**Background**

Small factories that tend lathes, presses and moulding machines need a floor-mounted six-axis industrial robot arm for parts of a few kilograms. Several arms often stand side by side between machines, in dust, oil mist and occasional splashes. The maker machines and assembles automation equipment and expects to sell 300 arms a year.

**Goals**

- Carry 5 kg with a reach of 851 mm from the base axis to the wrist centre. Withstand 150 N at the tool flange when starting and stopping.
- Repeat a position within ±0.08 mm.
- Reach at least 210, 240, 330, 300, 540 and 520°/s on axes 1 to 6.
- Turn at least 300, 160, 155, 320, 215 and 600° on axes 1 to 6.
- Hold its pose when power is removed.
- Offer the tool one 4 mm air line, a 24 V supply and five signals close to the wrist.

**Constraints**

- Mass: 65 kg at most, as a light workshop hoist sets it down.
- Everything that moves above the base stays within 310 mm across when the arm points straight ahead.
- No cable or hose outside the arm above its base, where it could snag.
- Protection to IP54.
- If the control fails, axes 1 to 3 may run into the end of their travel at a quarter of full speed, with full load and reach, without damage.
- Floor: four M12 bolts on a 250 mm square. Tool: ISO 9409-1-50-4-M6.
- An existing cabinet, outside this project, supplies six 220 V servo channels of up to 750 W and switched 24 V.
- Cost to make: €6,000 at most, bought parts included. Tooling must pay for itself within two years. Assembly is by hand.

The designer's answer:

### What 5 kg at full stretch asks of each axis

From the second axis (J2) to the flange is 345 + 408 + 110 = 863 mm, where 408 is the diagonal of a 405 mm forearm and a 50 mm offset. The payload alone asks 5 × 9.81 × 0.863 = 42 Nm. With the links I estimate 132 Nm. The 150 N case gives 90 + 150 × 0.863 = 219 Nm.

| Axis | Holding 5 kg, Nm | With 150 N, Nm | Rated / peak, Nm | Speed, °/s | Motor, rpm |
|---|---|---|---|---|---|
| J1 | 0 | 144, sideways | 118 / 304 | 237 | 3,160 |
| J2 | 132 | 219 | 137 / 333 | 267 | 4,450 |
| J3 | about 52 | about 105 | 63 / 137 | 370 | 4,930 |
| J4 | about 7 | about 18 | 19 / 43 | 337 | 5,620 |
| J5 | about 7 | about 18 | 12 / 34 | 600 | 5,000 |
| J6 | 0 on its axis | 0 on its axis | 5.4 / 18 | 588 | 4,900 |

The load is taken at the flange face. J6's rating allows 5 kg to sit 5.4 / 49 = 0.11 m off its axis.

J1 and J2 take 750 W servos, J3 400 W, J4 150 W, J5 and J6 100 W. At 3,000 rpm, 750 W is 2.4 Nm, so J2's 100:1 reducer gets 239 Nm before losses. J4 is the tight one, because its sealed hollow reducer drags about 0.25 Nm at the input. A 32:40 belt leaves (0.48 × 40/32 − 0.25) × 80 = 28 Nm, above the 19 rated.

### Fitting the drives into 310 mm

| Choice | Taken | Alternative, and why it loses |
|---|---|---|
| J2 motor | Beside the reducer, joined by a belt | In line: 54 + 58 + 128 = 240 mm on one side and 139 on the other make 379 mm |
| Reducers | Strain wave, with crossed-roller output | Planetary: 3 arc minutes of play is 0.7 mm at 851 mm |
| Cable way at J1 and J4 | Hollow reducers | Solid ones leave no way along the axis, where cables only twist |
| J6 motor | In the wrist, direct | Behind the elbow: nested shafts and bevel gears, more parts and more play |
| Links | Sand-cast aluminium | Billet: the pedestal alone starts from about 50 kg. Die casting: six dies at perhaps €30,000 add €300 to each of 600 arms |

Motors and reducers weigh 20.3 kg. Most of the rest is casting, and iron at the same walls would be 2.7 times as heavy. That breaks the 65 kg limit and overloads J2.

### Forks that don't fight their bearings

J2, J3 and J5 are forks. The reducer enters through one cheek, and a hollow stub with a ball bearing closes the other. Two fixed bearings would strain each other, so the bearing floats on the stub and the reducer alone locates the link.

J2's output is held by eight M10 screws on a 55 mm circle. At 25 kN each and a friction of 0.15 they carry 8 × 25,000 × 0.15 × 0.0275 = 825 Nm, against a peak of 333. A 4 mm steel ring spreads their heads' load over the aluminium.

J1's reducer also carries the tilting moment, about 280 Nm with the 150 N in its worst direction. Its twelve M5 screws on a 100 mm circle then see up to 4 × 280 / (12 × 0.1) = 930 N each. The pedestal's deck is 12 mm thick at that seat and 14 mm round it, on five ribs. The crossed-roller bearings' moment ratings are still to be confirmed with the supplier.

### Letting the forearm fold

J3 turns from 105° up to 62° down. The forearm is 161.6 mm wide over its covers, so the upper arm's cheeks have a 168 mm relief for it.

### Running into the end of travel

At a quarter of full speed J1 carries ½ × 11.6 × 1.03² = 6.2 J, with 11.6 kg m² as my estimate of the inertia of links and load. Rotors, wave generators and pulleys count by the ratio squared: I estimate at least 3 kg m² more at J1 and J2 and 0.9 at J3, which adds 1.6, 2.0 and 1.2 J. That makes 7.8 J at J1. The links beyond J2 and J3 carry less energy of motion, but at J2 the arm's weight adds up to 132 × 3.5 / 59 = 7.8 J over the buffer's 3.5 mm stroke, 59 mm from the axis. Polyurethane buffers should take about 7 J. J1's is a collar on a steel post. At J2 and J3 a steel dog reaches through the cheek into an arc groove with a buffer at each end. Behind each buffer is a soft steel striker, a cheap piece, but the link must leave its fork to change it.

At J3 a quarter of full speed is ½ × 2.5 × 1.61² = 3.2 J, with 2.5 kg m² as my estimate, and the weight adds up to 52 × 3.5 / 59 = 3.1 J: with the 1.2 J of the spinning parts, 7.5 J in all. J3 ends at 62° down because a rolled forearm can meet the upper arm just past 67°. The buffer is touched at 62.5° and spent 3.4° later, by 66°. With the end at 70° the links would meet before the buffer was touched.

Before release J2 needs stiffer buffers that take up to 6.2 + 2.0 + 7.8 = 16 J in the same 3.5 mm. Merely longer ones won't do: the weight pushes with 132 / 0.059 = 2,240 N, and the present buffers hold back 7 / 0.0035 = 2,000 N on average. A harder compound has to be found by trial, and J2's dog, strikers and cheek checked for its push, 16 / 0.0035 = 4,600 N on average and more at the end of the stroke. J1's and J3's buffers must also be stiffened, to at least 7.8 and 7.5 J. The model doesn't have these changes yet: it still has the 7 J buffers at all three.

### Cables through five joints

One harness passes a 31 mm way at J1, 44 mm at J2, 36 mm at J3 and 15.5 mm at J4, all lined with acetal. At J4 the run between ties is 362 mm, so 180° twists it by 497° per metre. At J5 the last leads lie in a spiral and only bend. At J2, J3 and J5 the belts lie on one side of the links and the cables on the other.

### What 300 a year pays for

| Pieces | Material | Process, and what it asks |
|---|---|---|
| Pedestal, five links | A356 | Cored sand casting, T6, milled: mostly walls of 5 to 6 mm, 1° draft, 2 to 3 mm stock |
| Seven covers | A356 | Sand cast, rim faced; arm and forearm covers serve both sides |
| Rear box, panel, brackets, strap, caps | DC01 | Laser and brake; no dies |
| Motor plates | S235 | Laser, then pilot and threads in one set-up |
| Tension blocks, strikers, nose ring | S235 | Sawn, milled, turned |
| Stop block, turret stop, dogs | 42CrMo4 | Milled from quenched and tempered stock |
| Pulleys, J6 adapter, J5 tube | 6061-T6 | Turned, milled |
| Stubs, clamp rings, tool flange | C45 | Turned or laser-cut, drilled |
| J1 and J4 seal sleeves | C45 | Ground and hard-chromed tracks for the lips |
| Cable tubes and bushes | Acetal | Turned, mouths rounded |
| Gaskets | NBR, foam | Cut from sheet |
| Buffers | TPU | Four sawn from bar, one moulded |

Bought: servos with brakes and multi-turn encoders, reducers, HTD belts, bearings, seals, sockets and two backup cells.

### Building and servicing it

1. Bolt J1's reducer under the turret, lower both onto the pedestal, then add motor and belt.
2. Add upper arm and elbow: link, reducer, drive, then bearing, stub and stop.
3. Bolt J4's reducer into the forearm and both to the elbow; add the wrist.
4. Push J6's motor, adapter and reducer into the wrist as one unit.
5. Draw in the harness while the pedestal is open below and behind. Test, zero each axis and close the covers.

Zeroing uses a 5 mm pin through reamed holes at J1 to J5 and a gauge on the flange's dowel at J6. The arm hangs from an M10 eye bolt in the elbow.

### Check against the brief

| Target | Verdict |
|---|---|
| 5 kg; 150 N | 150 N met on drive torque by estimate: J2 219 of 333 Nm peak, J3 105 of 137. 5 kg not shown: with the load's centre at the flange face J2 holds 132 of 137 Nm rated, too close for estimated links. They must be weighed before release, and J2 needs a larger reducer if they are heavier; castings and bearings to be tested |
| Reach 851 mm | Met: 98 + 345 + 408 |
| ±0.08 mm | To be tested |
| Speeds | Met: 237, 267, 370, 337, 600, 588°/s |
| Travel | Met: 340, 178, 167, 360, 240, 720° |
| Holds without power | Brake on every motor; J2's must hold 132 / 100 = 1.3 Nm; to be tested |
| Tool services | Met: socket with 24 V and five signals, and air union for 4 mm hose, under the forearm |
| 65 kg | Met: specified at 53 kg; the pieces add up to about 56 |
| 310 mm across | Met: 278 mm over the turret's covers |
| No outside cables | Met for the arm's own; the tool's lead and hose run outside from the forearm, and the buyer is still to be asked whether they may |
| IP54 | Seals or sealed bearings at J1 to J5, gaskets at the covers; J6's reducer is bought with an output seal, as oil mist would otherwise enter the wrist there; to be tested |
| Quarter-speed stop | Missed at J1, J2 and J3: up to 7.8, 16 and 7.5 J, even with the motors off, against buffers of about 7 J. All need stiffer buffers, then a test |
| Floor and tool patterns | Met: four 13.5 mm holes on a 250 mm square; four M6 on a 50 mm circle |
| Cabinet | Met: 220 V servos, 750 W at most |
| €6,000; tooling payback | Not costed; sand casting, laser-cut sheet, catalogue drives and shared covers serve them. Both must be worked out from quotes before release |

Trade-offs, and what stays open:

- J2 has 5 Nm of rated torque to spare, which 5 kg uses up when its centre lies 0.1 m beyond the flange. Full load, reach and speed together shorten its reducer's life. By how much is open: the buyer's duty cycle, still to be asked for, decides whether a larger one is needed.
- J3 ends at 62° down, though a level forearm could fold to 70°. In return J4 may roll fully over all of J3's travel. The controller must still keep the tool off the arm, as J5 can turn a long one back onto it.
- A full-speed crash carries sixteen times the energy. It bends the turret's stop at J1 and crushes a striker at J2 or J3. Backward at J2 only about 2 mm of crushing is free before the castings meet, and downward at J3 about 1 mm if the forearm is rolled, so they may be damaged.
- J4's cables twist by about 500° per metre, more than many robot cables are rated for; their life is to be tested. They need a type rated for this twist, or a longer run between the ties.
- Changing the J1 or J4 belt means drawing the harness back.

design.py (build123d, millimetres) builds the pieces and their assembly, and ends with product, the parts list, where each made piece names the folder of its shop programs. Its other words: bodies: what moves as one, the first standing still; joins: how the copies of a body hold; joints: a tree, each at 0 in the pose drawn; couples: gears, screws, belts and cables; order: each copy with the way it comes from, and how far; show: about six seconds of the product at work; stands: false if it is held, hung or bolted down; mounted: what a wall, door or bench holds; yearly: how many are made in a year; spec: the ratings, loads, sizes and flows of such a product; drives: what moves each axis; tools: tool points with their payload; harnesses: wires and cables with their ends, holds and runs, cut to length. Part 1 of 4:

FILE: design.py
"""Six-axis industrial arm: 5 kg payload, 851 mm reach to the wrist centre.

Belts lie on the -y side of each link and cables on the +y side. Places across an axis are
(y, z) for X, (x, z) for Y and (x, y) for Z.
"""
import math
from collections import namedtuple
from functools import cache

from build123d import *


# ---------------------------------------------------------------- axes
J2_AT = (98, 440)
UPPER_ARM, ELBOW_OFFSET, FOREARM, FLANGE_DROP = 345, 50, 405, 110
CENTRE, J3_AT, J4_AT = (0, 0), (0, UPPER_ARM), (0, ELBOW_OFFSET)
J5_POSE = 90
# J3 folds to 62 down, where the forearm lies in the relief of the upper arm. Its buffer is spent by 66; past 67 a rolled forearm
# would meet the upper arm. The controller keeps the tool off the arm
RANGES = {"J1": (-170, 170), "J2": (-80, 98), "J3": (-105, 62), "J4": (-180, 180),
          "J5": (-120 - J5_POSE, 120 - J5_POSE), "J6": (-360, 360)}
RATIOS = {"J1": 80, "J2": 100, "J3": 80, "J4": 80, "J5": 50, "J6": 50}
OVERRUN, OVERTRAVEL = 0.5, 6  # degrees from the controller's limit to the buffers of J1 to J3, and that are kept free for their stroke
# In the pose as drawn a zeroing pin passes through a reamed hole in one link into the next; at J6 a gauge on the tool's dowel carries it.
ZERO_PIN, J1_ZERO_AT, J4_ZERO_R, J6_ZERO_R = 5, (-143, 0), 58, 37

# ---------------------------------------------------------------- foundry and shop
WALL, THIN_WALL, COVER_WALL = 6, 5, 4
DRAFT, COVER_DRAFT, STOCK, SMALL_STOCK, BLEND = 1, 6, 3, 2, 2.5
LEAD_IN, PILOT_PLAY, RUNNING_PLAY, BEARING_GRIP = 0.5, 0.04, 0.1, 0.025
PITCH = {3: 0.5, 4: 0.7, 5: 0.8, 6: 1, 8: 1.25, 10: 1.5, 12: 1.75}
FINE_PITCH = {12: 1, 16: 1.5, 20: 1.5}  # of panel sockets and air unions
CLEARANCE = {3: 3.4, 4: 4.5, 5: 5.5, 6: 6.6, 8: 9, 10: 11, 12: 13.5}
CAP_HEAD = {3: (5.5, 2.5), 4: (7, 3), 5: (8.5, 4), 6: (10, 5), 8: (13, 6), 10: (16, 8), 12: (18, 10)}  # across, key
BUTTON_HEAD = {3: (5.7, 1.65, 2), 4: (7.6, 2.2, 2.5), 5: (9.5, 2.75, 3)}  # across, high, key
WASHERS = {4: (9, 4.3, 0.8), 5: (10, 5.3, 1)}  # ISO 7089
SERRATED = {4: (8, 4.3, 1), 5: (10, 5.3, 1.2)}  # DIN 6798 A as tightened, without their teeth

# ---------------------------------------------------------------- pedestal and rear box
FOOT, FOOT_CORNER, FOOT_TOP, PAD, PAD_HIGH, FOOT_BOLTS = 296, 20, 19, 56, 5, 250
FOOT_DOWELS, FOOT_JACKS = [(105, 136), (-105, -136)], [(-105, 136), (105, -136)]
FLOOR_SEAT, FLOOR_LAPS, BOLT_SEAT = 7, (12, 7, 12, 12, 7), (26, 1.5)
PEDESTAL_R, PEDESTAL_TOP, BACK_X, BACK_WALL = 134, 200, -149, 10
DECK_TOP, DECK_UNDER, DECK_BOSS = 190, 178, 114
DECK_RIBS, DECK_RIB_DEEP = (0, 50, 100, 260, 310), 24
BACK_WINDOW, FLOOR_OPENING = (152, 146), [(0, 0, 119), (-98, 54, 22), (-129, 37, 7), (-129, -37, 7), (-98, -54, 22)]
J1_SEAL = (230, 260, 15)
BOX_WIDE, BOX_HIGH, BOX_DEEP, BOX_Z, BOX_SHEET, BOX_LIP, BOX_TOP_LIP = 200, 186, 87, 105, 1.5, 22, 14
FOAM, FOAM_GAP, SPACER = 3, 2, 8
BOX_SEAM, BOX_BOSS, BOX_EARTH_AT, RING_TERMINAL = 0.15, 12, (87, 25), 0.8
BOX_SCREWS, BOX_WINDOW, PANEL, PANEL_SHEET = (174, 110), (150, 150), (192, 178), 2
PANEL_SCREWS = [(y, z) for y in (-86, 86) for z in (-79, 0, 79)]
POWER_AT, POWER_CUTOUT, POWER_SCREWS = (48, 22), (35, 66), (32, 83)  # size 10B housing
SIGNAL_AT, USER_AT, AIR_AT, EARTH_AT = (48, -52), (12, -55), (-18, -55), (12, -32)
BOARD_AT, BOARD, BOARD_SCREWS, BOARD_STANDOFF = (-26, 42), (88, 58, 1.6), (79, 49), 8
CELLS_AT, CELL, STRAP, STRAP_SCREWS = (-36, -18), (14.5, 50), (16, 1), 48
CELL_PAD, STRAP_FINGERS = 2, (7, 51, 10)
CELLS_TOP = CELL[0] + 0.8 * CELL_PAD
CLINCH_HOLE, DRIVER_HOLE, LIP_HOLE = 5.4, 10, 6

# ---------------------------------------------------------------- links
# An outline is a ring of lobes (u, v, radius), anticlockwise. A negative radius is hollow;
# a fourth number bows the side that follows.
RING_R, RING_BOTTOM, RING_TOP, RING_CROWN, RING_EDGE = 136, 202, 250, 6, 6
TURRET_SIDE = [(*J2_AT, 80, 450), (-18, 304, 45), (50, 304, 45), (167, 303, -70)]
TURRET_PLINTH = [(72, 320, 12), (-42, 320, 12), (-66, 250, 10), (76, 250, 10)]
TURRET_HALF, PLINTH_HALF, TURRET_GAP, SADDLE_R = 104, 98, 58, 78
TURRET_TOOLING = [(-44, 296), (69, 284), (88, 340)]
ZERO_LUG, ZERO_LUG_Z = (20, 14, 24), 208  # on the back of the ring
SCOOP_R, SCOOP_X, SCOOP_LEAN, SCOOP_BLEND = 250, 66, 28, 6
ARM_R, ARM_HALF, TONGUE_HALF, ARM_GAP = 71, 107, 56, 65
ARM_SIDE = [(*J3_AT, ARM_R), (-9, 174, 62), (9, 174, 62)]
ARM_SADDLE, SADDLE_BLEND = [(120, 500, 12), (-150, 500, 12), (-150, 217, 12), (2, 183, -22), (101, 4, 12), (120, 4, 12)], 6
ARM_RELIEF, RELIEF_HALF = [(45, 188, 9), (87, 70, 9), (120, 220, 9), (*J3_AT, -154)], 84  # in both cheeks, for the forearm's covers
ELBOW_SECTION = [(42, 93, 18), (-42, 93, 18), (0, -6, 60)]
ELBOW_BACK, ELBOW_FRONT, BARREL_R, BARREL_HALF = -88, 76, 73, 63
J4_SEAT, J4_WALL, J4_SEAL = 77, 10, (85, 105, 12)
SLEEVE_WALL, SLEEVE_LONG, SLEEVE_LEAD, SLEEVE_GRIP = 3, 12, (2, 5), 0.09  # under the seals of J1 and J4
J1_LAND_END, J4_LAND_END = PEDESTAL_TOP + SLEEVE_LONG, J4_SEAT + SLEEVE_LONG
EYE_THREAD, EYE_SEAT, EYE_LEVEL, EYE_BOSS_END = (10, 18), 26, 109, 82  # for a DIN 580 eye bolt, over the centre of mass
WRIST_R, WRIST_HALF, NOSE_D, NOSE_START, NOSE_SEAT = 52, 30, 83, 54, 60
FOREARM_SIDE = [(0, 0, WRIST_R, 1500), (-230, 39, 15), (-230, -39, 15, 1500)]
FOREARM_HALF, FORK_GAP, FORK_RELIEF, FORK_ROOT = 60, 32, 44, -86
COLLAR_R, COLLAR_BACK, COLLAR_FRONT = 63, -326, -308
NECK = [(-314, 57, 57, 2), (-288, 54, 54, 2.1), (-262, 54, 52, 2.7), (-236, 57, 49, 4)]  # x, half width, half height, fullness
TOOL_USER_AT, TOOL_AIR_AT, TOOL_PAD_Z = (-111, -14), (-111, 14), -46  # under the forearm, where angled plugs clear the folded arm
TOOL_RECESS, TOOL_PAD = (70, 68), 9  # open to the fork's gap
NOSE_RING, NOSE_HEADS, ADAPTER_THICK, NOSE_SCREW_DROP, FLANGE_TURN = (85, 7.5), (7.5, 4.3), 7, 77, 60
NOSE_GAP = 0.5  # between nose ring and wrist, so that the screws clamp reducer and adapter onto their seat
FLANGE_D, FLANGE_PCD, FLANGE_RECESS, FLANGE_DOWEL = 63, 50, 31.5, 6  # ISO 9409-1-50-4-M6

# ---------------------------------------------------------------- covers
# screws: (edge of the outline, part of its length)
Cover = namedtuple("Cover", "side high bevel_high bevel_wide rim screws")
TURRET_COVER = Cover(TURRET_SIDE, 34, 14, 15, WALL, [(0, 0.4), (1, 0.62), (3, 0.45), (5, 0.85), (7, 0.28), (7, 0.77)])
ARM_COVER = Cover(ARM_SIDE, 29, 14, 15, WALL, [(0, 0.1), (0, 0.8), (2, 0.5), (4, 0.2), (4, 0.9), (5, 0.5)])
FOREARM_COVER = Cover(FOREARM_SIDE, 20, 10, 10, THIN_WALL, [(0, 0.13), (0, 0.8), (2, 0.5), (4, 0.2), (4, 0.87)])
ELBOW_COVER = Cover([(u, v, r - 1.5) for u, v, r in ELBOW_SECTION], 20, 13, 12, THIN_WALL,
                    [(1, 0.5), (2, 0.85), (3, 0.5), (4, 0.15), (5, 0.5)])
SCREW_INSET, SCREW_BOSS, SCREW_WELL, WELL_FLOOR, GASKET, SEAM = 7, 12, 8, 7, 1, 0.8
LIMITER_HOLE = WASHERS[4][0] - 0.3

# ---------------------------------------------------------------- drives
Motor = namedtuple("Motor", "name watts frame pilot pcd screw flange stator brake length shaft shaft_long key end_screw grams sealed", defaults=[False])
MOTOR_750 = Motor("Servo 750 W", 750, 80, 70, 90, 6, 8, 78, 106, 128, 19, 35, 6, 5, (1550, 650, 550, 150))
MOTOR_400 = Motor("Servo 400 W", 400, 60, 50, 70, 5, 6, 70, 98, 120, 14, 30, 5, 5, (800, 320, 330, 100))
MOTOR_150 = Motor("Servo 150 W", 150, 40, 30, 46, 4, 6, 60, 84, 107, 8, 25, 3, 3, (370, 110, 150, 50))
MOTOR_100 = Motor("Servo 100 W", 100, 40, 30, 46, 4, 6, 48, 72, 95, 8, 25, 3, 3, (290, 90, 150, 50))
MOTOR_J6 = MOTOR_100._replace(name="J6 servo", sealed=True)  # its sockets face along J5, and are plugged through that bore
SHAFT_SHOULDER, SHAFT_SPACER = 4, (15, 8.3, 2)
# Cup reducers, measured from the output face. Bolt rings are (circle, count, thread).
Cup = namedtuple("Cup", "size pilot output nose flange front back lid shoulder shaft flange_bolts output_bolts grams")
CUP_32 = Cup(32, 90, 80, 113, 138, 22.5, 45, 56, 58, 14, (125, 12, 6), (55, 8, 10), (2000, 950, 350))
CUP_25 = Cup(25, 67, 60, 86, 107, 17.5, 36, 47, 49, 14, (96, 8, 5), (42, 8, 8), (980, 430, 190))
CUP_17 = Cup(17, 48, 40, 63, 79, 12.5, 29, 32, 33.5, 8, (71, 6, 4), (27, 6, 5), (470, 160, 70))
CUP_14 = Cup(14, 38, 32, 56, 73, 10.5, 27, 29, 28, 8, (65, 6, 4), (23, 6, 4), (380, 100, 40))
OUTPUT_RECESS, CLAMP_RING = 2, 4
# Hollow reducers, measured from the fixed face; mouth is the hole in the moving link, and how far the cable tube reaches through it.
Hat = namedtuple("Hat", "size pilot body flange front long shaft bore cable_way mouth tail fixed_bolts output_bolts grams")
HAT_32 = Hat(32, 76, 110, 142, 20, 42, 45, 36, 31, (40, 7), 32, (100, 12, 5), (132, 12, 5), (1900, 1400, 700))
HAT_17 = Hat(17, 46, 62, 80, 18, 37, 25, 19, 15.5, (22, 11), 24, (54, 12, 3), (74, 12, 3), (360, 470, 170))
Teeth = namedtuple("Teeth", "pitch count pitch_line groove deep tip wide flange belt_wide belt_back")
HTD5_40 = Teeth(5, 40, 0.57, 3.2, 2.2, 0.48, 14, 2, 12, 1.7)
HTD5_30 = HTD5_40._replace(count=30)
HTD3_40 = Teeth(3, 40, 0.38, 2.05, 1.3, 0.3, 7.5, 2, 6, 1.2)
HTD3_32 = HTD3_40._replace(count=32)
HOLLOW_HUB, GROOVE_FLARE = 10, 8
Plate = namedtuple("Plate", "half_long half_wide ear slots slots_at screw")
PLATES = {80: Plate(42, 62, 18, (28, 104), (12, 0), 5), 60: Plate(32, 46, 8, (18, 77), (11, 0), 5),
          40: Plate(22, 36, 15, (16, 54), (3, 0), 4)}  # by the motor's frame
PLATE_THICK, SLOT_TRAVEL, BLOCK, BLOCK_SCREWS, BLOCK_GAP = 6, 4, (8, 28, 9), 18, 4
BELT_CENTRES = {"J1": 92.5, "J2": 150, "J3": 180, "J4": 72, "J5": 150}
BELT_ANGLES = {"J1": 180, "J2": 238, "J3": 265, "J4": 270, "J5": 180}  # from the axis to its motor
J1_BLOCK_ASIDE, SLOT_EASE = 56, 0.5
J4_POST = 26  # across the post under J4's tension block, which stands between the teeth of the belt's two runs
SOCKET_ANGLES = {"J1": 180, "J2": 270, "J3": 180}  # these motors are turned on their plates, so that their plugs have room
# A fork: its reducer, the half widths of inner link and gap, the stub on the cable side, and the zeroing hole (radius, angle, depth).
Fork = namedtuple("Fork", "cup link gap wall cheek bearing shoulder seal pilot flange bolts bore stop_angle zero")
J2_FORK = Fork(CUP_32, TONGUE_HALF, TURRET_GAP, 12, 70, (60, 78, 10), 73, (65, 80, 8), 82, 101, (92, 6, 5), 50, 260, (60, 120, 8))
J3_FORK = Fork(CUP_25, BARREL_HALF, ARM_GAP, 10, 77, (50, 65, 7), 60, (55, 70, 8), 72, 90, (82, 6, 4), 42, 245, (55, 45, 8))
J5_FORK = Fork(CUP_17, WRIST_HALF, FORK_GAP, 4.5, 41, (35, 44, 5), 38.5, None, 46, 66, (56, 4, 4), 29, None, (40, 180, 4.5))
STUB_FLANGE, STUB_PLAY, BEARING_FLOAT = 6, 0.3, 0.5
BUSH_WALL, BUSH_FLANGE, BUSH_GRIP, MOUTH_LAND = 3, 4, 0.09, 0.8  # plastic liners of the stubs of J2 and J3
J5_TUBE_FLANGE, J5_TUBE_END, J5_WINDOW, J5_WINDOW_ANGLE, J5_TIE_Y, J5_TIE_ANGLE = (41, 1.8), 74, (13, 5), 45, 54, 150
# Stops: outline and height of foot, neck and tooth; the screws, and how deep they are sunk. The casting's pocket takes the shear.
# The buffers, polyurethane of 60 Shore D, take 7 J: at J1 and J3 a quarter of full speed with full load. Then steel meets steel, and a faster
# blow bends the turret's tooth or upsets a striker's nose before a casting yields.
Stop = namedtuple("Stop", "foot thick neck neck_high tooth high screws thread sunk")
J1_STOP_R, ARM_STOP_R = 89, 59
J1_STOP = Stop([(-19, 0, 11), (19, 0, 11)], 14, [(8.1, 9.5, 1), (-8.1, 9.5, 1), (-6.4, -9.5, 1), (6.4, -9.5, 1)], 4,
               [(1, 9.5, 1), (-1, 9.5, 1), (-1, -9.5, 1), (1, -9.5, 1)], 8, [(-19, 0), (19, 0)], 8, 8.5)
TURRET_STOP = J1_STOP._replace(neck=None, neck_high=0, tooth=[(3.5, 9.5, 1), (-3.5, 9.5, 1), (-2.6, -9.5, 1), (2.6, -9.5, 1)], high=12)
J1_BUFFER, BUFFER_GRIP = [(10.1, 11, 2), (-10.1, 11, 2), (-7.4, -11, 2), (7.4, -11, 2)], 0.15
ARM_STOP = Stop([(-23, 0, 8), (23, 0, 8)], 8, [(-7.5, 0, 6.5), (7.5, 0, 6.5)], 13,
                [(10.5, 4.5, 1), (-10.5, 4.5, 1), (-6.5, -5, 1), (6.5, -5, 1)], 16, [(-23, 0), (23, 0)], 8, 0)
STOP_BUFFER, BUFFER_CORNER, BUFFER_STROKE, STRIKER_HALF = (17.5, 16, 10), 2.5, 3.5, 3
STRIKER_POST = [(STOP_BUFFER[0] + u, v, 3.5) for u, v in ((3.5, -5.5), (8.5, -5.5), (8.5, 5.5), (3.5, 5.5))]
STRIKER_NOSE = [(14, STRIKER_HALF + 3.5, -3.5), (BUFFER_STROKE + 0.5, STRIKER_HALF - 0.5, 0.5)]
STRIKER = Stop(STRIKER_POST + STRIKER_NOSE + [(u, -v, r) for u, v, r in STRIKER_NOSE[::-1]], 6, None, 0,
               STRIKER_POST, STOP_BUFFER[2], [(STOP_BUFFER[0] + 6, 0)], 4, 6)
J1_STOP_SEATS = {"base": ("+Z", 185, (J1_STOP_R, 0), 270), "turret": ("-Z", 226, (-J1_STOP_R, 0), 270)}
STOP_POCKET, STOP_GROOVE, STRIKER_FLOOR = 11, (14, STRIKER.thick + STRIKER.high), 7
# Sheet angles: the sheet, both ends, how far the upright stands behind the screws, its height, and windows (size, place) in upright and foot.
Angle = namedtuple("Angle", "sheet ends back high windows foot_windows")
BRACKET_HOLES, BRACKET_TOE, BRACKET_PAD, TIE_HIGH = [(-8, 0), (8, 0)], 7, (28, 13), 15
TIE_SLOTS = [((3, 6), (side * 8.5, TIE_HIGH)) for side in (-1, 1)]  # for a bundle that runs up the upright
BRACKET = Angle(1.5, (-14, 14), 11, 21, [((7, 3), (0, 9)), *TIE_SLOTS], [])
ANCHOR = Angle(2.5, (-14, 14), 87, 22, TIE_SLOTS, [])
# Cut-outs for the panel latches of Molex Micro-Fit 43020 housings of 6 and 8 pins, and of a Hirose DF11 in-line plug; the J6 leads pass a notch
PLUG_BRACKET = Angle(1.5, (-61, 14), 11, 26, [((10.3, 7.3), (-52, 18)), ((13.3, 7.3), (-36, 18)), ((40, 20), (-4, 20))], [((10.4, 5.4), (-22, 0))])
# Their seats: way, level, place, and the angle of the line through the screws.
BRACKETS = {"base": ("-Z", 40, (0, 94), 180),
            "turret low": ("+Y", 74, (46, 364), 180), "turret high": ("+Y", 74, (22, 394), 65),
            "arm low": ("+Y", 78, (22, 220), 90), "arm high": ("+Y", 86, (22, 262), 90),
            "elbow": ("-X", -56, (38, 86), 118), "elbow back": ("-X", -56, (-44, 42), 270),
            "forearm back": ("+Y", 30, (-132, 42), 180), "forearm front": ("+Y", 50, (-104, -10), 180),
            "plugs": ("+Y", 47, (-182, -26), 270)}
BOX_TIE = (48, 38, 45)  # across the rear box's floor, from its rear wall, and the angle
# Earth screws of the links: way, level, place, and the angle at which the wire leaves.
EARTHS = {"turret": ("+Y", 71, (44, 392), 110), "upper arm": ("+Y", 78, (44, 308), 270),
          "elbow": ("-X", -56, (-38, 90), 0), "forearm": ("+Y", 44, (-102, 44), 270)}
EARTH_PAD = 12


# ================================================================ places and outlines
WAYS = {"+X": (1, 0, 0), "-X": (-1, 0, 0), "+Y": (0, 1, 0), "-Y": (0, -1, 0), "+Z": (0, 0, 1), "-Z": (0, 0, -1)}
SLOPE, FLIP = math.tan(math.radians(DRAFT)), Rot(180, 0, 0)


def sign(way):
    return 1 if way[0] == "+" else -1


def point(axis, level, at=CENTRE):
    u, v = at
    return Vector({"X": (level, u, v), "Y": (u, level, v), "Z": (u, v, level)}[axis[-1]])


def polar(radius, angle, at=CENTRE):
    return at[0] + radius * math.cos(math.radians(angle)), at[1] + radius * math.sin(math.radians(angle))


def spot(way, level, at=CENTRE, angle=0):
    """A place on a face: z along way, x at the angle."""
    return Plane(point(way, level, at), x_dir=point(way, 0, polar(1, angle)), z_dir=WAYS[way]).location


def across(way, place):
    """Where a place lies, seen along way."""
    return tuple(v for axis, v in zip("XYZ", place.position) if axis != way[-1])


def bolt_ring(bolts, at=CENTRE):
    circle, count = bolts[:2]
    return [polar(circle / 2, 360 * (k + 0.5) / count, at) for k in range(count)]


def corners(size, at=CENTRE):
    return [(at[0] + a * size[0] / 2, at[1] + b * size[1] / 2) for a, b in ((1, 1), (-1, 1), (-1, -1), (1, -1))]


def disc(d, at=CENTRE):
    return [(*at, d / 2)]


def oblong(size, radius, at=CENTRE):
    return [(*p, radius) for p in corners((size[0] - 2 * radius, size[1] - 2 * radius), at)]


def grown(lobes, by):
    return [(u, v, *(r + by for r in radii)) for u, v, *radii in lobes]


def carried(lobes, way, place):
    """Lobes drawn about a place, as they lie across way."""
    moved = [(*across(way, place * Pos(u, v)), r) for u, v, r in lobes]
    return moved if way in ("+X", "-Y", "+Z") else moved[::-1]


def rim_edges(lobes):
    """The sides of an outline, each followed by the arc of the next lobe."""
    sides = []
    for a, b in zip(lobes, lobes[1:] + lobes[:1]):
        p, q = Vector(a[:2]), Vector(b[:2])
        span, along = (q - p).length, (q - p).normalized()
        out = Vector(along.Y, -along.X)
        if len(a) > 3:
            ra, rb = a[3] - a[2], a[3] - b[2]
            foot = (ra ** 2 - rb ** 2 + span ** 2) / (2 * span)
            centre = p + along * foot - out * math.sqrt(ra ** 2 - foot ** 2)
            m, n = (p - centre).normalized(), (q - centre).normalized()
            sides.append(Edge.make_three_point_arc(p + m * a[2], centre + (m + n).normalized() * a[3], q + n * b[2]))
        else:
            lean = (a[2] - b[2]) / span
            n = along * lean + out * math.sqrt(1 - lean ** 2)
            sides.append(Edge.make_line(p + n * a[2], q + n * b[2]))
    return [e for side, after in zip(sides, sides[1:] + sides[:1])
            for e in (side, Edge.make_tangent_arc(side @ 1, side % 1, after @ 0))]


def outline(lobes):
    if len(lobes) == 1:
        return Face(Wire.make_circle(lobes[0][2], Plane(origin=lobes[0][:2])))
    return Face(Wire(rim_edges(lobes)))


def cover_screws(cover, inset=SCREW_INSET):
    rim = rim_edges(grown(cover.side, -inset))
    return [tuple(rim[k] @ part)[:2] for k, part in cover.screws]


def full_section(x, half_wide, half_high, fullness):
    """A section across X between an ellipse (2) and a rectangle."""
    bulge = lambda c: math.copysign(abs(c) ** (2 / fullness), c)
    ring = [polar(1, 15 * k + 7.5) for k in range(24)]
    return Face(Wire([Edge.make_spline([Vector(x, half_wide * bulge(c), half_high * bulge(s)) for c, s in ring], periodic=True)]))


# ================================================================ features of the part being built
def prism(lobes, axis, start, end, taper=0, mode=Mode.ADD):
    """Extrudes an outline, or several, along an axis."""
    plane = {"X": Plane.YZ, "Y": Plane.XZ, "Z": Plane.XY}[axis[-1]]
    way = point(axis, end - start).normalized()
    sketches = [Pos(point(axis, start)) * (plane * outline(one)) for one in (lobes if isinstance(lobes[0], list) else [lobes])]
    extrude([s if s.normal_at().dot(way) > 0 else -s for s in sketches], abs(end - start), taper=taper, mode=mode)


def slab(lobes, half, mode=Mode.ADD):
    """A body across Y, drafted from its middle plane to the outline on both sides."""
    for side in (-1, 1):
        prism(grown(lobes, half * SLOPE), "Y", 0, side * half, DRAFT, mode)


def side_edges(body):
    levels = body.edges().group_by(Axis.Y)
    return levels[0] + levels[-1]


def revolved(profile, place=Location(), mode=Mode.ADD, blend=0):
    """Revolves (radius, height) points about the z of a place."""
    sketch = Face(Wire.make_polygon([(r, 0, z) for r, z in profile]))
    if blend:
        sketch = sketch.fillet_2d(blend, [corner for corner in sketch.vertices() if corner.X > 0])
    revolve(place * sketch, Axis.Z.located(place), mode=mode)


def tube(outer, inner, start, end, place=Location(), mode=Mode.ADD):
    revolved([(inner / 2, start), (outer / 2, start), (outer / 2, end), (inner / 2, end)], place, mode)


def pierced(points, d, start, end):
    prism([disc(d, p) for p in points], "Z", start, end, mode=Mode.SUBTRACT)


def hexagon(flats, start, end, mode=Mode.ADD):
    sketch = Face(Wire.make_polygon([(*polar(flats / math.sqrt(3), 60 * k + 30), start) for k in range(6)]))
    extrude(sketch, end - start, dir=(0, 0, 1), mode=mode)


# Machined features note their sizes in FEATURES, from which the programs are written.
FEATURES = []


def sunk(profile, way, level, points):
    """Takes a revolved hole away at each point."""
    hole = Solid.revolve(Face(Wire.make_polygon([(r, 0, z) for r, z in profile])), 360, Axis.Z)
    add([spot(way, level, p) * hole for p in points], mode=Mode.SUBTRACT)


def faced(name, way, level, areas, depth=STOCK + 1, band=None):
    """Flat areas, cleared to depth above them; of a rim only the outer band holds metal."""
    FEATURES.append(dict(locals(), kind="face"))
    prism(areas, way, level, level + sign(way) * depth, mode=Mode.SUBTRACT)


def bored(name, way, mouth, at, d, depth, cored=0, fit=None):
    """A flat-bottomed bore; one with a fit has a lead-in."""
    FEATURES.append(dict(locals(), kind="bore"))
    lead = [(d / 2 + LEAD_IN, 0), (d / 2, -LEAD_IN)] if fit else [(d / 2, 0)]
    sunk([(0, 0), *lead, (d / 2, -depth), (0, -depth)], way, mouth, [at])


def back_faced(name, way, level, at, d, depth, bore):
    """A round face that looks away from the spindle, cut with a T-slot cutter through a bore."""
    FEATURES.append(dict(locals(), kind="back_face"))
    sunk([(0, 0), (d / 2, 0), (d / 2, -depth), (0, -depth)], way, level, [at])


def spigot(name, way, mouth, at, d, depth, cleared):
    """A round land with a lead-in, cut free out to the diameter cleared."""
    FEATURES.append(dict(locals(), kind="spigot"))
    sunk([(d / 2 - LEAD_IN, 0), (cleared / 2, 0), (cleared / 2, -depth), (d / 2, -depth), (d / 2, -LEAD_IN)], way, mouth, [at])


def grooved(name, way, mouth, at, radius, start, end, wide, depth):
    """An arc groove with round ends."""
    FEATURES.append(dict(locals(), kind="groove"))
    on = lambda r, angle: point(way, mouth, polar(r, angle, at))
    outer, inner = (Edge.make_three_point_arc(on(r, a), on(r, (a + b) / 2), on(r, b))
                    for r, a, b in ((radius + wide / 2, start, end), (radius - wide / 2, end, start)))
    ends = [Edge.make_tangent_arc(a @ 1, a % 1, b @ 0) for a, b in ((outer, inner), (inner, outer))]
    extrude(Face(Wire([outer, inner, *ends])), -depth, dir=WAYS[way], mode=Mode.SUBTRACT)


def pocketed(name, way, mouth, lobes, depth):
    """A flat-bottomed pocket with round corners."""
    FEATURES.append(dict(locals(), kind="pocket"))
    prism(lobes, way, mouth, mouth - sign(way) * depth, mode=Mode.SUBTRACT)


def contoured(name, way, top, lobes, depth):
    """An outline that is left standing when the bar round it is milled away."""
    FEATURES.append(dict(locals(), kind="contour"))
    prism(lobes, way, top, top - sign(way) * depth)


def drilled(name, way, mouth, points, d, depth, through=True, ream=False):
    FEATURES.append(dict(locals(), kind="drill"))
    sunk([(0, 0), (d / 2, 0), (d / 2, -depth), (0, -depth - 0.2 * d)], way, mouth, points)


def counterbored(name, way, mouth, points, d, depth):
    FEATURES.append(dict(locals(), kind="counterbore"))
    sunk([(0, 0), (d / 2, 0), (d / 2, -depth), (0, -depth)], way, mouth, points)


def tapped(name, way, mouth, points, d, depth, through=False, fine=False):
    """Threads at the major diameter; a blind one is drilled three pitches deeper."""
    FEATURES.append(dict(locals(), kind="tap"))
    pitch = (FINE_PITCH if fine else PITCH)[d]
    core, floor = (d - pitch) / 2, depth + 3 * pitch
    end = [(0, -depth)] if through else [(core, -depth), (core, -floor), (0, -floor - core * math.tan(math.radians(20)))]
    sunk([(0, 0), (d / 2, 0), (d / 2, -depth), *end], way, mouth, points)


def turned(outside, inside, edge=LEAD_IN, lead=None):
    """A stepped ring on z = 0: (diameter, height at which it ends) outside and inside, all edges broken; lead is a cone (wide, long) on top."""
    def contour(steps, out):
        points, start = [], 0
        for k, (d, end) in enumerate(steps):
            proud = [not 0 <= j < len(steps) or (d - steps[j][0]) * out > 3 * edge for j in (k - 1, k + 1)]
            points += [(d / 2 - out * edge, start), (d / 2, start + edge)] if proud[0] else [(d / 2, start)]
            points += [(d / 2, end - edge), (d / 2 - out * edge, end)] if proud[1] else [(d / 2, end)]
            start = end
        return points
    outer, inner = contour(outside, 1), contour(inside, -1)
    if lead:
        d, end = outside[-1]
        outer[-2:] = [(d / 2, end - lead[1]), (d / 2 - lead[0], end)]
    FEATURES.append(dict(kind="turn", outside=outer, inside=inner))
    revolved(outer + inner[::-1])


def bell_mouth(way, level, bore, radius):
    """Rounds one end of a turned bore, for cables to slide over."""
    FEATURES.append(dict(kind="mouth", end=way, radius=radius))
    rim, throat = (bore / 2 + radius, 0, 0), (bore / 2, 0, -radius)
    sketch = Face(Wire([Edge.make_tangent_arc(throat, (0, 0, 1), rim), *Wire.make_polygon([rim, (0, 0, 0), (0, 0, -radius), throat], close=False).edges()]))
    revolve(spot(way, level) * sketch, Axis.Z, mode=Mode.SUBTRACT)


# ================================================================ what the joints ask of the castings
def pulley_long(teeth):
    return teeth.flange + teeth.wide


def pulley_r(teeth):
    return teeth.pitch * teeth.count / (2 * math.pi) - teeth.pitch_line


def flange_d(teeth):
    return round(2 * pulley_r(teeth) + 6)


def motor_reach(motor):
    """From the motor's face to its pulley's cap, which stands clear of the shaft's end."""
    return motor.shaft_long + 0.5


def output_y(fork):
    return OUTPUT_RECESS - fork.link


def motor_level(fork, motor, teeth):
    return output_y(fork) - fork.cup.shoulder - pulley_long(teeth) + motor_reach(motor)


def hat_motor_level(seat, hat, motor, teeth):
    return seat - hat.tail + teeth.wide - motor_reach(motor) + PLATE_THICK


def motor_at(joint, axis_at):
    return polar(BELT_CENTRES[joint], BELT_ANGLES[joint], axis_at)


# A belt drive: the pulleys on motor and reducer, and the face that its motor plate lies on; angle points to the tension block.
Drive = namedtuple("Drive", "motor pinion teeth way level at angle aside post", defaults=[BLOCK[1]])
DRIVES = {
    "J1": Drive(MOTOR_750, HTD5_40, HTD5_40, "-Z", hat_motor_level(DECK_TOP, HAT_32, MOTOR_750, HTD5_40), motor_at("J1", CENTRE), 0, J1_BLOCK_ASIDE),
    "J2": Drive(MOTOR_750, HTD5_30, HTD5_30, "-Y", motor_level(J2_FORK, MOTOR_750, HTD5_30), motor_at("J2", J2_AT), 90, 0),
    "J3": Drive(MOTOR_400, HTD5_30, HTD5_30, "-Y", motor_level(J3_FORK, MOTOR_400, HTD5_30), motor_at("J3", J3_AT), 90, 0),
    "J4": Drive(MOTOR_150, HTD3_32, HTD3_40, "-X", hat_motor_level(J4_SEAT, HAT_17, MOTOR_150, HTD3_40), motor_at("J4", J4_AT), 90, 0, J4_POST),
    "J5": Drive(MOTOR_100, HTD3_40, HTD3_40, "-Y", motor_level(J5_FORK, MOTOR_100, HTD3_40), motor_at("J5", CENTRE), 0, 0),
}


def plate_place(drive):
    return spot(drive.way, drive.level, drive.at, drive.angle)


def block_place(drive):
    return plate_place(drive) * Pos(PLATES[drive.motor.frame].half_long + BLOCK_GAP + BLOCK[0] / 2, drive.aside)


def drive_pads(drive):
    """The pads under both ears of a motor plate and under its tension block."""
    slots, (middle, _) = PLATES[drive.motor.frame][3:5]
    ears = [carried(oblong((slots[0] + 14, 11), 4, (middle, side * slots[1] / 2)), drive.way, plate_place(drive)) for side in (-1, 1)]
    return ears + [carried(oblong((BLOCK[0] + 1, drive.post), 4), drive.way, block_place(drive))]


def motor_shelf(drive, extent):
    """In a room: a shelf with a window for the motor, and pads with stock."""
    prism(extent, "Y", drive.level + 1.5, drive.level + 1.5 + WALL, mode=Mode.SUBTRACT)
    window = oblong((drive.motor.frame + 4 + SLOT_TRAVEL, drive.motor.frame + 4), 8)
    prism(carried(window, drive.way, plate_place(drive)), "Y", drive.level, drive.level + 10)
    prism(drive_pads(drive), "Y", drive.level - SMALL_STOCK, drive.level + 10, mode=Mode.SUBTRACT)


def motor_seat(drive, through=True):
    plate = PLATES[drive.motor.frame]
    faced("motor pads", drive.way, drive.level, [grown(pad, 1.5) for pad in drive_pads(drive)], SMALL_STOCK + 1)
    tapped("motor plate screws", drive.way, drive.level,
           [across(drive.way, plate_place(drive) * Pos(*p)) for p in corners(plate.slots, plate.slots_at)], plate.screw, 10 if through else 11, through)
    tapped("tension block screws", drive.way, drive.level,
           [across(drive.way, block_place(drive) * Pos(0, side * BLOCK_SCREWS / 2)) for side in (-1, 1)], 4, 10, through)


def bracket_pad(name):
    return carried(oblong(BRACKET_PAD, 4), BRACKETS[name][0], spot(*BRACKETS[name]))


def bracket_boss(name, foot):
    """In a room: the boss of a cable bracket, from the level foot."""
    way, level = BRACKETS[name][:2]
    prism(bracket_pad(name), way, foot, level + sign(way) * SMALL_STOCK, mode=Mode.SUBTRACT)


def bracket_seat(name):
    way, level = BRACKETS[name][:2]
    faced("bracket pad", way, level, [grown(bracket_pad(name), 1.5)], SMALL_STOCK + 1)
    tapped("bracket screws", way, level, [across(way, spot(*BRACKETS[name]) * Pos(*p)) for p in BRACKET_HOLES], 4, 8)


def earth_seat(link):
    """A bare pad, which is masked for painting."""
    way, level, at, angle = EARTHS[link]
    faced("earth pad", way, level, [[(*p, EARTH_PAD / 2 + 0.5) for p in (at, polar(8, angle, at))]], SMALL_STOCK + 1)
    tapped("earth screw", way, level, [at], 4, 8)


def zero_hole(way, mouth, at, depth, through=False):
    drilled("zeroing hole", way, mouth, [at], ZERO_PIN, depth, through, ream=True)


def centres(lobes):
    return [lobe[:2] for lobe in lobes]


def j1_stop_foot(link):
    return carried(J1_STOP.foot, "+Z", spot(*J1_STOP_SEATS[link]))


def j1_stop_seat(link):
    way, level = J1_STOP_SEATS[link][:2]
    faced("pocket of the stop block", way, level, [grown(j1_stop_foot(link), RUNNING_PLAY / 2)], STOP_POCKET + 1)
    tapped("stop block screws", way, level, centres(j1_stop_foot(link)), J1_STOP.thread, 16)


def dog_place(fork, at=CENTRE):
    """The stop dog lies on the cheek, and its tooth reaches through that into the inner link's groove."""
    return spot("-Y", fork.cheek + ARM_STOP.thick, polar(ARM_STOP_R, fork.stop_angle, at), fork.stop_angle - 90)


def cover_bosses(cover, way, level):
    """In a room: bosses for a cover's screws."""
    prism([disc(SCREW_BOSS, p) for p in cover_screws(cover)], way, level - sign(way) * 17, level + sign(way) * 9, mode=Mode.SUBTRACT)


def cover_seat(cover, way, level):
    faced("cover face", way, level, [grown(cover.side, 3)], band=SCREW_BOSS + 5)
    tapped("cover screws", way, level, cover_screws(cover), 4, 10)


def cheek_bosses(fork, at, d):
    """In a fork's room: the seats of reducer, stub and stop dog."""
    prism(disc(d, at), "Y", -fork.gap - 1, output_y(fork) - fork.cup.front - STOCK, mode=Mode.SUBTRACT)
    prism(disc(d, at), "Y", fork.gap + 1, fork.cheek + STOCK, mode=Mode.SUBTRACT)
    if fork.stop_angle:
        prism(carried(grown(ARM_STOP.foot, 6), "+Y", dog_place(fork, at)), "Y", fork.gap + 1, fork.cheek + STOCK, mode=Mode.SUBTRACT)


def cheek_cores(fork, at):
    prism(disc(fork.cup.nose - 2 * STOCK, at), "Y", 0, output_y(fork) - fork.cup.front - STOCK - 1, mode=Mode.SUBTRACT)
    prism(disc(fork.pilot - 2 * STOCK, at), "Y", 0, fork.cheek + STOCK + 1, mode=Mode.SUBTRACT)


def cheek_seats(fork, at, half):
    cup, seat = fork.cup, output_y(fork) - fork.cup.front
    bored("reducer seat", "-Y", -half, at, cup.flange + 0.6, seat + half, cup.nose - 2 * STOCK)
    bored("reducer pilot", "-Y", seat, at, cup.nose, -seat - fork.gap + 0.5, cup.nose - 2 * STOCK, fit="H7")
    tapped("reducer screws", "-Y", seat, bolt_ring(cup.flange_bolts, at), cup.flange_bolts[2], -seat - fork.gap, through=True)
    bored("stub seat", "+Y", fork.cheek + STOCK, at, fork.flange + 4, STOCK, fork.pilot - 2 * STOCK)
    bored("stub pilot", "+Y", fork.cheek, at, fork.pilot, fork.cheek - fork.gap + 0.5, fork.pilot - 2 * STOCK, fit="H7")
    tapped("stub screws", "+Y", fork.cheek, bolt_ring(fork.bolts, at), fork.bolts[2], fork.cheek - fork.gap, through=True)
    zero_hole("+Y", fork.cheek + STOCK, polar(*fork.zero[:2], at), fork.cheek + STOCK - fork.gap, through=True)
    if fork.stop_angle:
        foot, neck = (carried(lobes, "+Y", dog_place(fork, at)) for lobes in (ARM_STOP.foot, ARM_STOP.neck))
        faced("seat of the stop dog", "+Y", fork.cheek, [grown(foot, 0.5)])
        faced("window for its neck", "+Y", fork.gap - 0.5, [grown(neck, RUNNING_PLAY / 2)], fork.cheek - fork.gap + 1)
        tapped("stop dog screws", "+Y", fork.cheek, centres(foot), ARM_STOP.thread, fork.cheek - fork.gap, through=True)


def bearing_y(fork):
    """The shoulder that the support bearing stands on."""
    return fork.link - fork.bearing[2] - (fork.seal[2] + 1 if fork.seal else 0)


def stop_angles(fork, joint, beyond):
    """In the inner link: where the middle of the dog's leading flank lies, with the joint that far beyond its limits."""
    flank = rim_edges(ARM_STOP.tooth)[-2] @ 0.5
    margin = beyond + math.degrees(math.atan2(flank.X, ARM_STOP_R + flank.Y))
    return [fork.stop_angle + limit + side * margin for side, limit in zip((-1, 1), RANGES[joint])]


def striker_places(fork, joint):
    """On the groove's floor, under the face of each buffer; x is square to the dog's flank as that touches."""
    flank = rim_edges(ARM_STOP.tooth)[-2]
    middle = flank @ 0.5 + Vector(0, ARM_STOP_R)
    return [spot("+Y", fork.link - STOP_GROOVE[1], polar(middle.length, angle), angle + side * (90 + middle.get_angle(flank % 0.5)))
            for side, angle in zip((-1, 1), stop_angles(fork, joint, OVERRUN))]


def striker_pockets(fork, joint):
    """Each is wider than the groove, and so shuts its buffer in."""
    back, half, corner = STRIKER_POST[2]
    pocket = grown(oblong((back + corner, 2 * (half + corner)), corner, ((back + corner) / 2, 0)), RUNNING_PLAY / 2)
    return [carried(pocket, "+Y", place) for place in striker_places(fork, joint)]


def hub_window(fork, mode):
    """Cores out the middle of the wall that the reducer's output closes."""
    circle, _, thread = fork.cup.output_bolts
    prism(disc(circle - 2.5 * thread), "Y", -fork.link - STOCK - 1, 0, mode=mode)


def hub_bosses(fork, joint):
    """In an inner link's room: the walls that take the reducer's output, the stop groove and the bearing."""
    prism(disc(fork.shoulder - 1), "Y", -fork.link, output_y(fork) + fork.wall + SMALL_STOCK, mode=Mode.SUBTRACT)
    prism(disc(fork.cup.output + 16), "Y", -fork.link, output_y(fork) + fork.wall - 2, mode=Mode.SUBTRACT)
    hub_window(fork, Mode.ADD)
    prism(disc(2 * ARM_STOP_R + 20), "Y", fork.link, fork.link - STOP_GROOVE[1] - 4, mode=Mode.SUBTRACT)
    prism([grown(pocket, 4) for pocket in striker_pockets(fork, joint)], "Y", fork.link, fork.link - STOP_GROOVE[1] - STRIKER_FLOOR, mode=Mode.SUBTRACT)
    prism(disc(fork.bearing[1] + 14), "Y", fork.link, bearing_y(fork) - 2, mode=Mode.SUBTRACT)


def hub_seats(fork, joint, face_d, stock=STOCK):
    cup, heads = fork.cup, output_y(fork) + fork.wall
    faced("drive side", "-Y", -fork.link, [disc(face_d)], stock + 1)
    bored("output pilot", "-Y", -fork.link, CENTRE, cup.output, OUTPUT_RECESS, fit="H7")
    faced("cable side", "+Y", fork.link, [disc(face_d)], stock + 1)
    bored("way for the output screws", "+Y", fork.link, CENTRE, fork.shoulder, fork.link - bearing_y(fork) + 4, fork.shoulder - 2 * stock)
    bored("seat of the output screws", "+Y", heads + SMALL_STOCK + 1, CENTRE, fork.shoulder - 0.5, SMALL_STOCK + 1)
    mouth = bearing_y(fork) + fork.bearing[2] + bool(fork.seal)
    if fork.seal:
        bored("seal seat", "+Y", fork.link, CENTRE, fork.seal[1], fork.seal[2], fork.shoulder, fit="H7")
    bored("bearing seat", "+Y", mouth, CENTRE, fork.bearing[1] - BEARING_GRIP, mouth - bearing_y(fork), fork.shoulder, fit="N7")
    drilled("output screws", "-Y", output_y(fork), bolt_ring(cup.output_bolts), CLEARANCE[cup.output_bolts[2]], fork.wall + SMALL_STOCK)
    zero_hole("+Y", fork.link, polar(*fork.zero[:2]), fork.zero[2])
    if fork.stop_angle:
        grooved("stop groove", "+Y", fork.link, CENTRE, ARM_STOP_R, *stop_angles(fork, joint, OVERTRAVEL), *STOP_GROOVE)
        for pocket in striker_pockets(fork, joint):
            pocketed("pocket for striker and buffer", "+Y", fork.link, pocket, STOP_GROOVE[1])
        tapped("striker screws", "+Y", fork.link - STOP_GROOVE[1], [across("+Y", place * Pos(*STRIKER.screws[0])) for place in striker_places(fork, joint)],
               STRIKER.thread, STRIKER_FLOOR, through=True)


def land_d(seal):
    """Of the spigot that a seal's sleeve is pressed onto."""
    return seal[0] - 2 * SLEEVE_WALL


# ================================================================ pedestal (origin: floor, on J1)
def floor_cover_side():
    return [(u, v, r + lap) for (u, v, r), lap in zip(FLOOR_OPENING, FLOOR_LAPS)]


def box_screws():
    return corners(BOX_SCREWS) + [BOX_EARTH_AT]


def floor_screws():
    return [polar(FLOOR_OPENING[0][2] + 6, angle) for angle in (0, 60, 120, 240, 300)] + [(BACK_X + 7, 0)]


@cache
def pedestal_skin():
    with BuildPart() as skin:
        prism(oblong((FOOT, FOOT), FOOT_CORNER), "Z", PAD_HIGH, FOOT_TOP, 2)
        prism(disc(2 * (PEDESTAL_R + (PEDESTAL_TOP - PAD_HIGH) * SLOPE)), "Z", PAD_HIGH, PEDESTAL_TOP, DRAFT)
        fillet(skin.faces().filter_by(Plane.XY).sort_by(Axis.Z)[-2].edges(), BLEND)
        prism([oblong((PAD - 2, PAD - 2), FOOT_CORNER - 1, p) for p in corners((FOOT - PAD, FOOT - PAD))], "Z", PAD_HIGH, -STOCK, 3)
        for p in bolt_ring((2 * PEDESTAL_R - 8, 4)):  # gussets toward the four bolts
            revolved([(0, FOOT_TOP - 1), (35, FOOT_TOP - 1), (0, FOOT_TOP + 18)], Pos(*p))
        prism(oblong((140, BOX_WIDE + 7), 5, (BACK_X + 45, 0)), "Z", FLOOR_SEAT + 1, BOX_Z + BOX_HIGH / 2, DRAFT)
        prism(oblong((FOOT, 2 * FOOT), 5), "X", BACK_X, BACK_X - 40, mode=Mode.SUBTRACT)
        prism([disc(BOX_BOSS, (y, BOX_Z + z)) for y, z in box_screws()], "X", BACK_X, BACK_X - FOAM_GAP)
        prism(disc(land_d(J1_SEAL) + 2 * STOCK), "Z", PEDESTAL_TOP, J1_LAND_END + STOCK, DRAFT)
    return skin.part


@cache
def pedestal_casting():
    inner, land = PEDESTAL_R - WALL, land_d(J1_SEAL) / 2 - WALL
    (_, level, (shelf_x, shelf_y), _), stop_z = BRACKETS["base"], J1_STOP_SEATS["base"][1]
    with BuildPart() as rib:
        prism([(DECK_BOSS / 2 + 6, DECK_UNDER + 4, 3), (land - 10, DECK_UNDER - DECK_RIB_DEEP + 10, 10),
               (PEDESTAL_R, DECK_UNDER - DECK_RIB_DEEP + 3, 3), (PEDESTAL_R, PEDESTAL_TOP, 3)], "Y", -WALL / 2, WALL / 2)
    with BuildPart() as room:
        revolved([(0, FOOT_TOP - 1), (inner + 3, FOOT_TOP - 1), (inner, DECK_TOP - 2), (land + 12, DECK_TOP - 2),
                  (land + 2, DECK_UNDER + 1), (0, DECK_UNDER + 1)], blend=BLEND)
        prism(oblong((BOX_WIDE - 10, DECK_UNDER - FOOT_TOP + 2), 6, (0, (DECK_UNDER + FOOT_TOP) / 2 - 1)), "X", BACK_X + BACK_WALL, -60)
        prism(FLOOR_OPENING, "Z", 0, FOOT_TOP)
        prism(oblong(BACK_WINDOW, 12, (0, BOX_Z - 3)), "X", BACK_X - 10, -100)
        prism(disc(DECK_BOSS - 4), "Z", DECK_UNDER - SMALL_STOCK, DECK_TOP, mode=Mode.SUBTRACT)
        prism(drive_pads(DRIVES["J1"]), "Z", DRIVES["J1"].level - SMALL_STOCK, DECK_TOP + 5, mode=Mode.SUBTRACT)
        add([Rot(0, 0, angle) * rib.part for angle in DECK_RIBS], mode=Mode.SUBTRACT)
        prism([disc(20, p) for p in centres(j1_stop_foot("base"))], "Z", DECK_TOP, stop_z - 24, 2, Mode.SUBTRACT)
        prism(oblong((20, 44), 3, (shelf_x, shelf_y + 20)), "Z", level + 3, level + 11, mode=Mode.SUBTRACT)
        bracket_boss("base", level + 13)
    with BuildPart() as well:
        revolved([(0, DECK_TOP + STOCK), (land - 1, DECK_TOP + STOCK), (land, DECK_TOP + 36), (0, DECK_TOP + 36)], blend=BLEND)
        prism(oblong((44, 84), 8, (J1_STOP_R + 3, 0)), "Z", DECK_TOP, stop_z + STOP_POCKET, 3, Mode.SUBTRACT)
    with BuildPart() as casting:
        add(pedestal_skin())
        add([room.part, well.part], mode=Mode.SUBTRACT)
        prism(disc(HAT_32.pilot - 2 * STOCK), "Z", DECK_UNDER - 5, DECK_TOP + 5, mode=Mode.SUBTRACT)
    return casting.part

def make_pedestal():
    with BuildPart() as pedestal:
        add(pedestal_casting())
        faced("off the gate", "-Z", FOOT_TOP, [oblong((22, 66), 10.5, (FOOT / 2 + 10.4, 0))], FOOT_TOP - PAD_HIGH + 1)
        faced("foot pads", "-Z", 0, [oblong((PAD + 4, PAD + 4), FOOT_CORNER, p) for p in corners((FOOT - PAD, FOOT - PAD))])
        drilled("floor bolts", "-Z", 0, corners((FOOT_BOLTS, FOOT_BOLTS)), CLEARANCE[12], FOOT_TOP + 1)
        drilled("floor dowels", "-Z", 0, FOOT_DOWELS, 8, FOOT_TOP, ream=True)
        tapped("jacking screws", "-Z", 0, FOOT_JACKS, 8, FOOT_TOP, through=True)
        counterbored("seats of the floor bolts' washers", "+Z", FOOT_TOP, corners((FOOT_BOLTS, FOOT_BOLTS)), *BOLT_SEAT)
        faced("seat of the bottom cover", "-Z", FLOOR_SEAT, [grown(floor_cover_side(), 0.7)], band=16)
        tapped("bottom cover screws", "-Z", FLOOR_SEAT, floor_screws(), 4, 6.5)
        bored("seat of the reducer screws", "-Z", DECK_UNDER - STOCK, CENTRE, DECK_BOSS - 2, STOCK, HAT_32.pilot - 2 * STOCK)
        motor_seat(DRIVES["J1"], through=False)
        bracket_seat("base")
        faced("top of the spigot", "+Z", J1_LAND_END, [disc(land_d(J1_SEAL) + 12)], band=18)
        spigot("seat of the seal sleeve", "+Z", J1_LAND_END, CENTRE, land_d(J1_SEAL), SLEEVE_LONG, 2 * PEDESTAL_R + 12)
        faced("reducer seat", "+Z", DECK_TOP, [disc(DECK_BOSS - 2)], band=24)
        bored("reducer pilot", "+Z", DECK_TOP, CENTRE, HAT_32.pilot, DECK_TOP - DECK_UNDER + 0.5, HAT_32.pilot - 2 * STOCK, fit="H7")
        drilled("reducer screws", "+Z", DECK_TOP, bolt_ring(HAT_32.fixed_bolts), CLEARANCE[5], DECK_TOP - DECK_UNDER)
        j1_stop_seat("base")
        zero_hole("+Z", BOX_Z + BOX_HIGH / 2, J1_ZERO_AT, 8)
        tapped("rear box screws", "-X", BACK_X - FOAM_GAP, [(y, BOX_Z + z) for y, z in box_screws()], 5, BACK_WALL + FOAM_GAP, through=True)
    return pedestal.part


# ================================================================ turret (origin: floor, on J1)
def turret_saddle(grow=0):
    """What the upper arm's tongue sweeps."""
    back, forward = (90 - limit for limit in RANGES["J2"])
    return [[(*p, SADDLE_R + grow) for p in (J2_AT, polar(300, start, J2_AT), polar(300, end, J2_AT))]
            for start, end in ((forward - OVERTRAVEL, 100), (80, back + OVERTRAVEL))]


def turret_scoop(grow=0):
    """Hollows the turret's front above the ring; outside, it is blended into the ring's crown."""
    with BuildPart() as scoop:
        tube(2 * (SCOOP_R + grow), 0, -40, 86, Pos(SCOOP_X, 0, RING_TOP) * Rot(0, SCOOP_LEAN, 0) * Pos(SCOOP_R, 0))
        if not grow:
            prism(oblong((3 * RING_R, 2 * RING_R), 5), "Z", 0, 2 * RING_TOP, mode=Mode.INTERSECT)
            crown = RING_TOP + RING_CROWN - 1.3
            revolved([(0, 0), (3 * RING_R, 0), (3 * RING_R, crown - 3 * RING_CROWN), (0, crown)], Rot(0, 0, 180), Mode.SUBTRACT)
            fillet(scoop.edges().sort_by_distance((SCOOP_X, 0, RING_TOP))[0], SCOOP_BLEND)
    return scoop.part


@cache
def turret_skin():
    with BuildPart() as ring:
        revolved([(0, RING_BOTTOM - STOCK), (RING_R, RING_BOTTOM - STOCK), (RING_R, RING_TOP - 1), (0, RING_TOP + RING_CROWN - 1)])
        fillet(ring.edges().filter_by(GeomType.CIRCLE).sort_by(Axis.Z)[-1], RING_EDGE)
    with BuildPart() as skin:
        slab(TURRET_PLINTH, PLINTH_HALF)
        slab(TURRET_SIDE, TURRET_HALF + STOCK)
        add(turret_scoop(), mode=Mode.SUBTRACT)
        add(ring.part)
        slab(oblong(ZERO_LUG[:2], 3, (J1_ZERO_AT[0] + 3, ZERO_LUG_Z + ZERO_LUG[1] / 2)), ZERO_LUG[2] / 2)
    return skin.part


@cache
def turret_casting():
    seat, hub, skirt = DECK_TOP + HAT_32.long, HAT_32.flange / 2 + WALL, J1_SEAL[1] / 2
    with BuildPart() as room:
        slab(grown(TURRET_SIDE, -WALL), TURRET_HALF + STOCK + 1)
        prism(oblong((84, 2 * (PLINTH_HALF - WALL) - 4), 10, (8, 0)), "Z", RING_TOP, RING_TOP + 30)
        prism([(u, max(v, RING_TOP + 5), r - WALL) for u, v, r in TURRET_PLINTH], "Y", WALL - PLINTH_HALF, PLINTH_HALF - WALL)
        add(turret_scoop(WALL), mode=Mode.SUBTRACT)
        prism(turret_saddle(WALL), "Y", -TURRET_GAP - WALL, TURRET_GAP + WALL, mode=Mode.SUBTRACT)
        cheek_bosses(J2_FORK, J2_AT, 2 * SADDLE_R + 9)
        motor_shelf(DRIVES["J2"], oblong((260, 122), 5, (0, 311)))
        for name in ("turret low", "turret high"):
            bracket_boss(name, TURRET_GAP)
        for way in ("-Y", "+Y"):
            cover_bosses(TURRET_COVER, way, sign(way) * TURRET_HALF)
    with BuildPart() as underside:
        revolved([(0, RING_BOTTOM - 5), (skirt - STOCK, RING_BOTTOM - 5), (skirt - STOCK, RING_BOTTOM + 19), (skirt, RING_BOTTOM + 23),
                  (skirt, RING_TOP - 12), (skirt - 5, RING_TOP - 7), (hub + 4, RING_TOP - 7), (hub, RING_TOP - 11), (hub, seat - 5),
                  (HAT_32.bore / 2 - 2, seat - 5), (HAT_32.bore / 2 - 2, seat + 6), (54, seat + 8), (58, RING_TOP + 5), (0, RING_TOP + 5)], blend=BLEND)
        prism([(-J1_STOP_R - 2, y, 15) for y in (-23, 23)], "Z", RING_BOTTOM + J1_SEAL[2], RING_TOP - 2, mode=Mode.SUBTRACT)
        prism(oblong((20, 70), 4, (-hub + 2, 0)), "Z", seat - 5, RING_TOP - 2, mode=Mode.SUBTRACT)  # ties the stop's boss to the hub
    with BuildPart() as casting:
        add(turret_skin())
        prism(turret_saddle(), "Y", -TURRET_GAP, TURRET_GAP, mode=Mode.SUBTRACT)
        fillet(casting.edges(Select.NEW), BLEND)
        add(room.part, mode=Mode.SUBTRACT)
        add(underside.part, mode=Mode.SUBTRACT)
        cheek_cores(J2_FORK, J2_AT)
    return casting.part


def make_turret():
    seat = DECK_TOP + HAT_32.long
    with BuildPart() as turret:
        add(turret_casting())
        for way in ("-Y", "+Y"):
            cover_seat(TURRET_COVER, way, sign(way) * TURRET_HALF)
        cheek_seats(J2_FORK, J2_AT, TURRET_HALF)
        motor_seat(DRIVES["J2"])
        drilled("tooling holes", "-Y", DRIVES["J2"].level + 1.5, TURRET_TOOLING, CLEARANCE[6], WALL)
        for name in ("turret low", "turret high"):
            bracket_seat(name)
        earth_seat("turret")
        faced("skirt", "-Z", RING_BOTTOM, [disc(2 * RING_R + 8)], band=18)
        bored("seal seat", "-Z", RING_BOTTOM, CENTRE, J1_SEAL[1], J1_SEAL[2], J1_SEAL[1] - 2 * STOCK, fit="H7")
        bored("output pilot", "-Z", seat - 5, CENTRE, HAT_32.flange, 5, HAT_32.bore - 4, fit="H7")
        bored("seat of the cable tube", "-Z", seat, CENTRE, HAT_32.bore + 8, 3, HAT_32.bore - 4)
        bored("way for its mouth", "-Z", seat + 3, CENTRE, *HAT_32.mouth, HAT_32.bore - 4)
        tapped("output screws", "-Z", seat, bolt_ring(HAT_32.output_bolts), 5, 10)
        j1_stop_seat("turret")
        zero_hole("-Z", ZERO_LUG_Z - 0.5, J1_ZERO_AT, ZERO_LUG[1] + 1, through=True)
    return turret.part


# ================================================================ upper arm (origin: on J2)
def tongue_side():
    radius = ARM_R + (ARM_HALF + STOCK - TONGUE_HALF + 1) * SLOPE  # flush with the arm's front and back
    return [(0, 0, radius), (0, 180, radius)]


def arm_saddle(grow=0):
    """The gap for the elbow, blended into both cheeks. Its floor slopes down to the front, where it widens to take the folded forearm."""
    with BuildPart() as relief:
        prism(grown(ARM_RELIEF, grow), "Y", -RELIEF_HALF - grow, RELIEF_HALF + grow)
        fillet(side_edges(relief), SADDLE_BLEND + grow)
    with BuildPart() as gap:
        prism(grown(ARM_SADDLE, grow), "Y", -ARM_GAP - grow, ARM_GAP + grow)
        fillet(side_edges(gap), SADDLE_BLEND + grow)
        add(relief.part)
    return gap.part


@cache
def arm_skin():
    with BuildPart() as skin:
        slab(tongue_side(), TONGUE_HALF - 1)
        fillet(side_edges(skin), BLEND)
        slab(ARM_SIDE, ARM_HALF + STOCK)
        slab(disc(2 * ARM_R - 6), TONGUE_HALF + STOCK)
    return skin.part


@cache
def arm_casting():
    with BuildPart() as room:
        prism(grown(tongue_side(), -WALL - 1.5), "Y", WALL + 1 - TONGUE_HALF, TONGUE_HALF - WALL - 1)
        fillet(side_edges(room), BLEND)
        slab(grown(ARM_SIDE, -WALL), ARM_HALF + STOCK + 1)
        add(arm_saddle(WALL), mode=Mode.SUBTRACT)
        hub_bosses(J2_FORK, "J2")
        cheek_bosses(J3_FORK, J3_AT, 2 * ARM_R - WALL)
        motor_shelf(DRIVES["J3"], oblong((160, 112), 5, (0, 156)))
        for name in ("arm low", "arm high"):
            bracket_boss(name, ARM_GAP + 1)
        for way in ("-Y", "+Y"):
            cover_bosses(ARM_COVER, way, sign(way) * ARM_HALF)
    with BuildPart() as casting:
        add(arm_skin())
        add(arm_saddle(), mode=Mode.SUBTRACT)
        add(room.part, mode=Mode.SUBTRACT)
        cheek_cores(J3_FORK, J3_AT)
        prism(disc(J2_FORK.shoulder - 2 * STOCK), "Y", 0, TONGUE_HALF + 5, mode=Mode.SUBTRACT)
    return casting.part


def make_upper_arm():
    with BuildPart() as arm:
        add(arm_casting())
        for way in ("-Y", "+Y"):
            cover_seat(ARM_COVER, way, sign(way) * ARM_HALF)
        hub_seats(J2_FORK, "J2", 2 * ARM_R)
        cheek_seats(J3_FORK, J3_AT, ARM_HALF)
        motor_seat(DRIVES["J3"])
        for name in ("arm low", "arm high"):
            bracket_seat(name)
        earth_seat("upper arm")
    return arm.part


# ================================================================ elbow (origin: on J3)
J4_ZERO_AT = polar(J4_ZERO_R, 270, J4_AT)
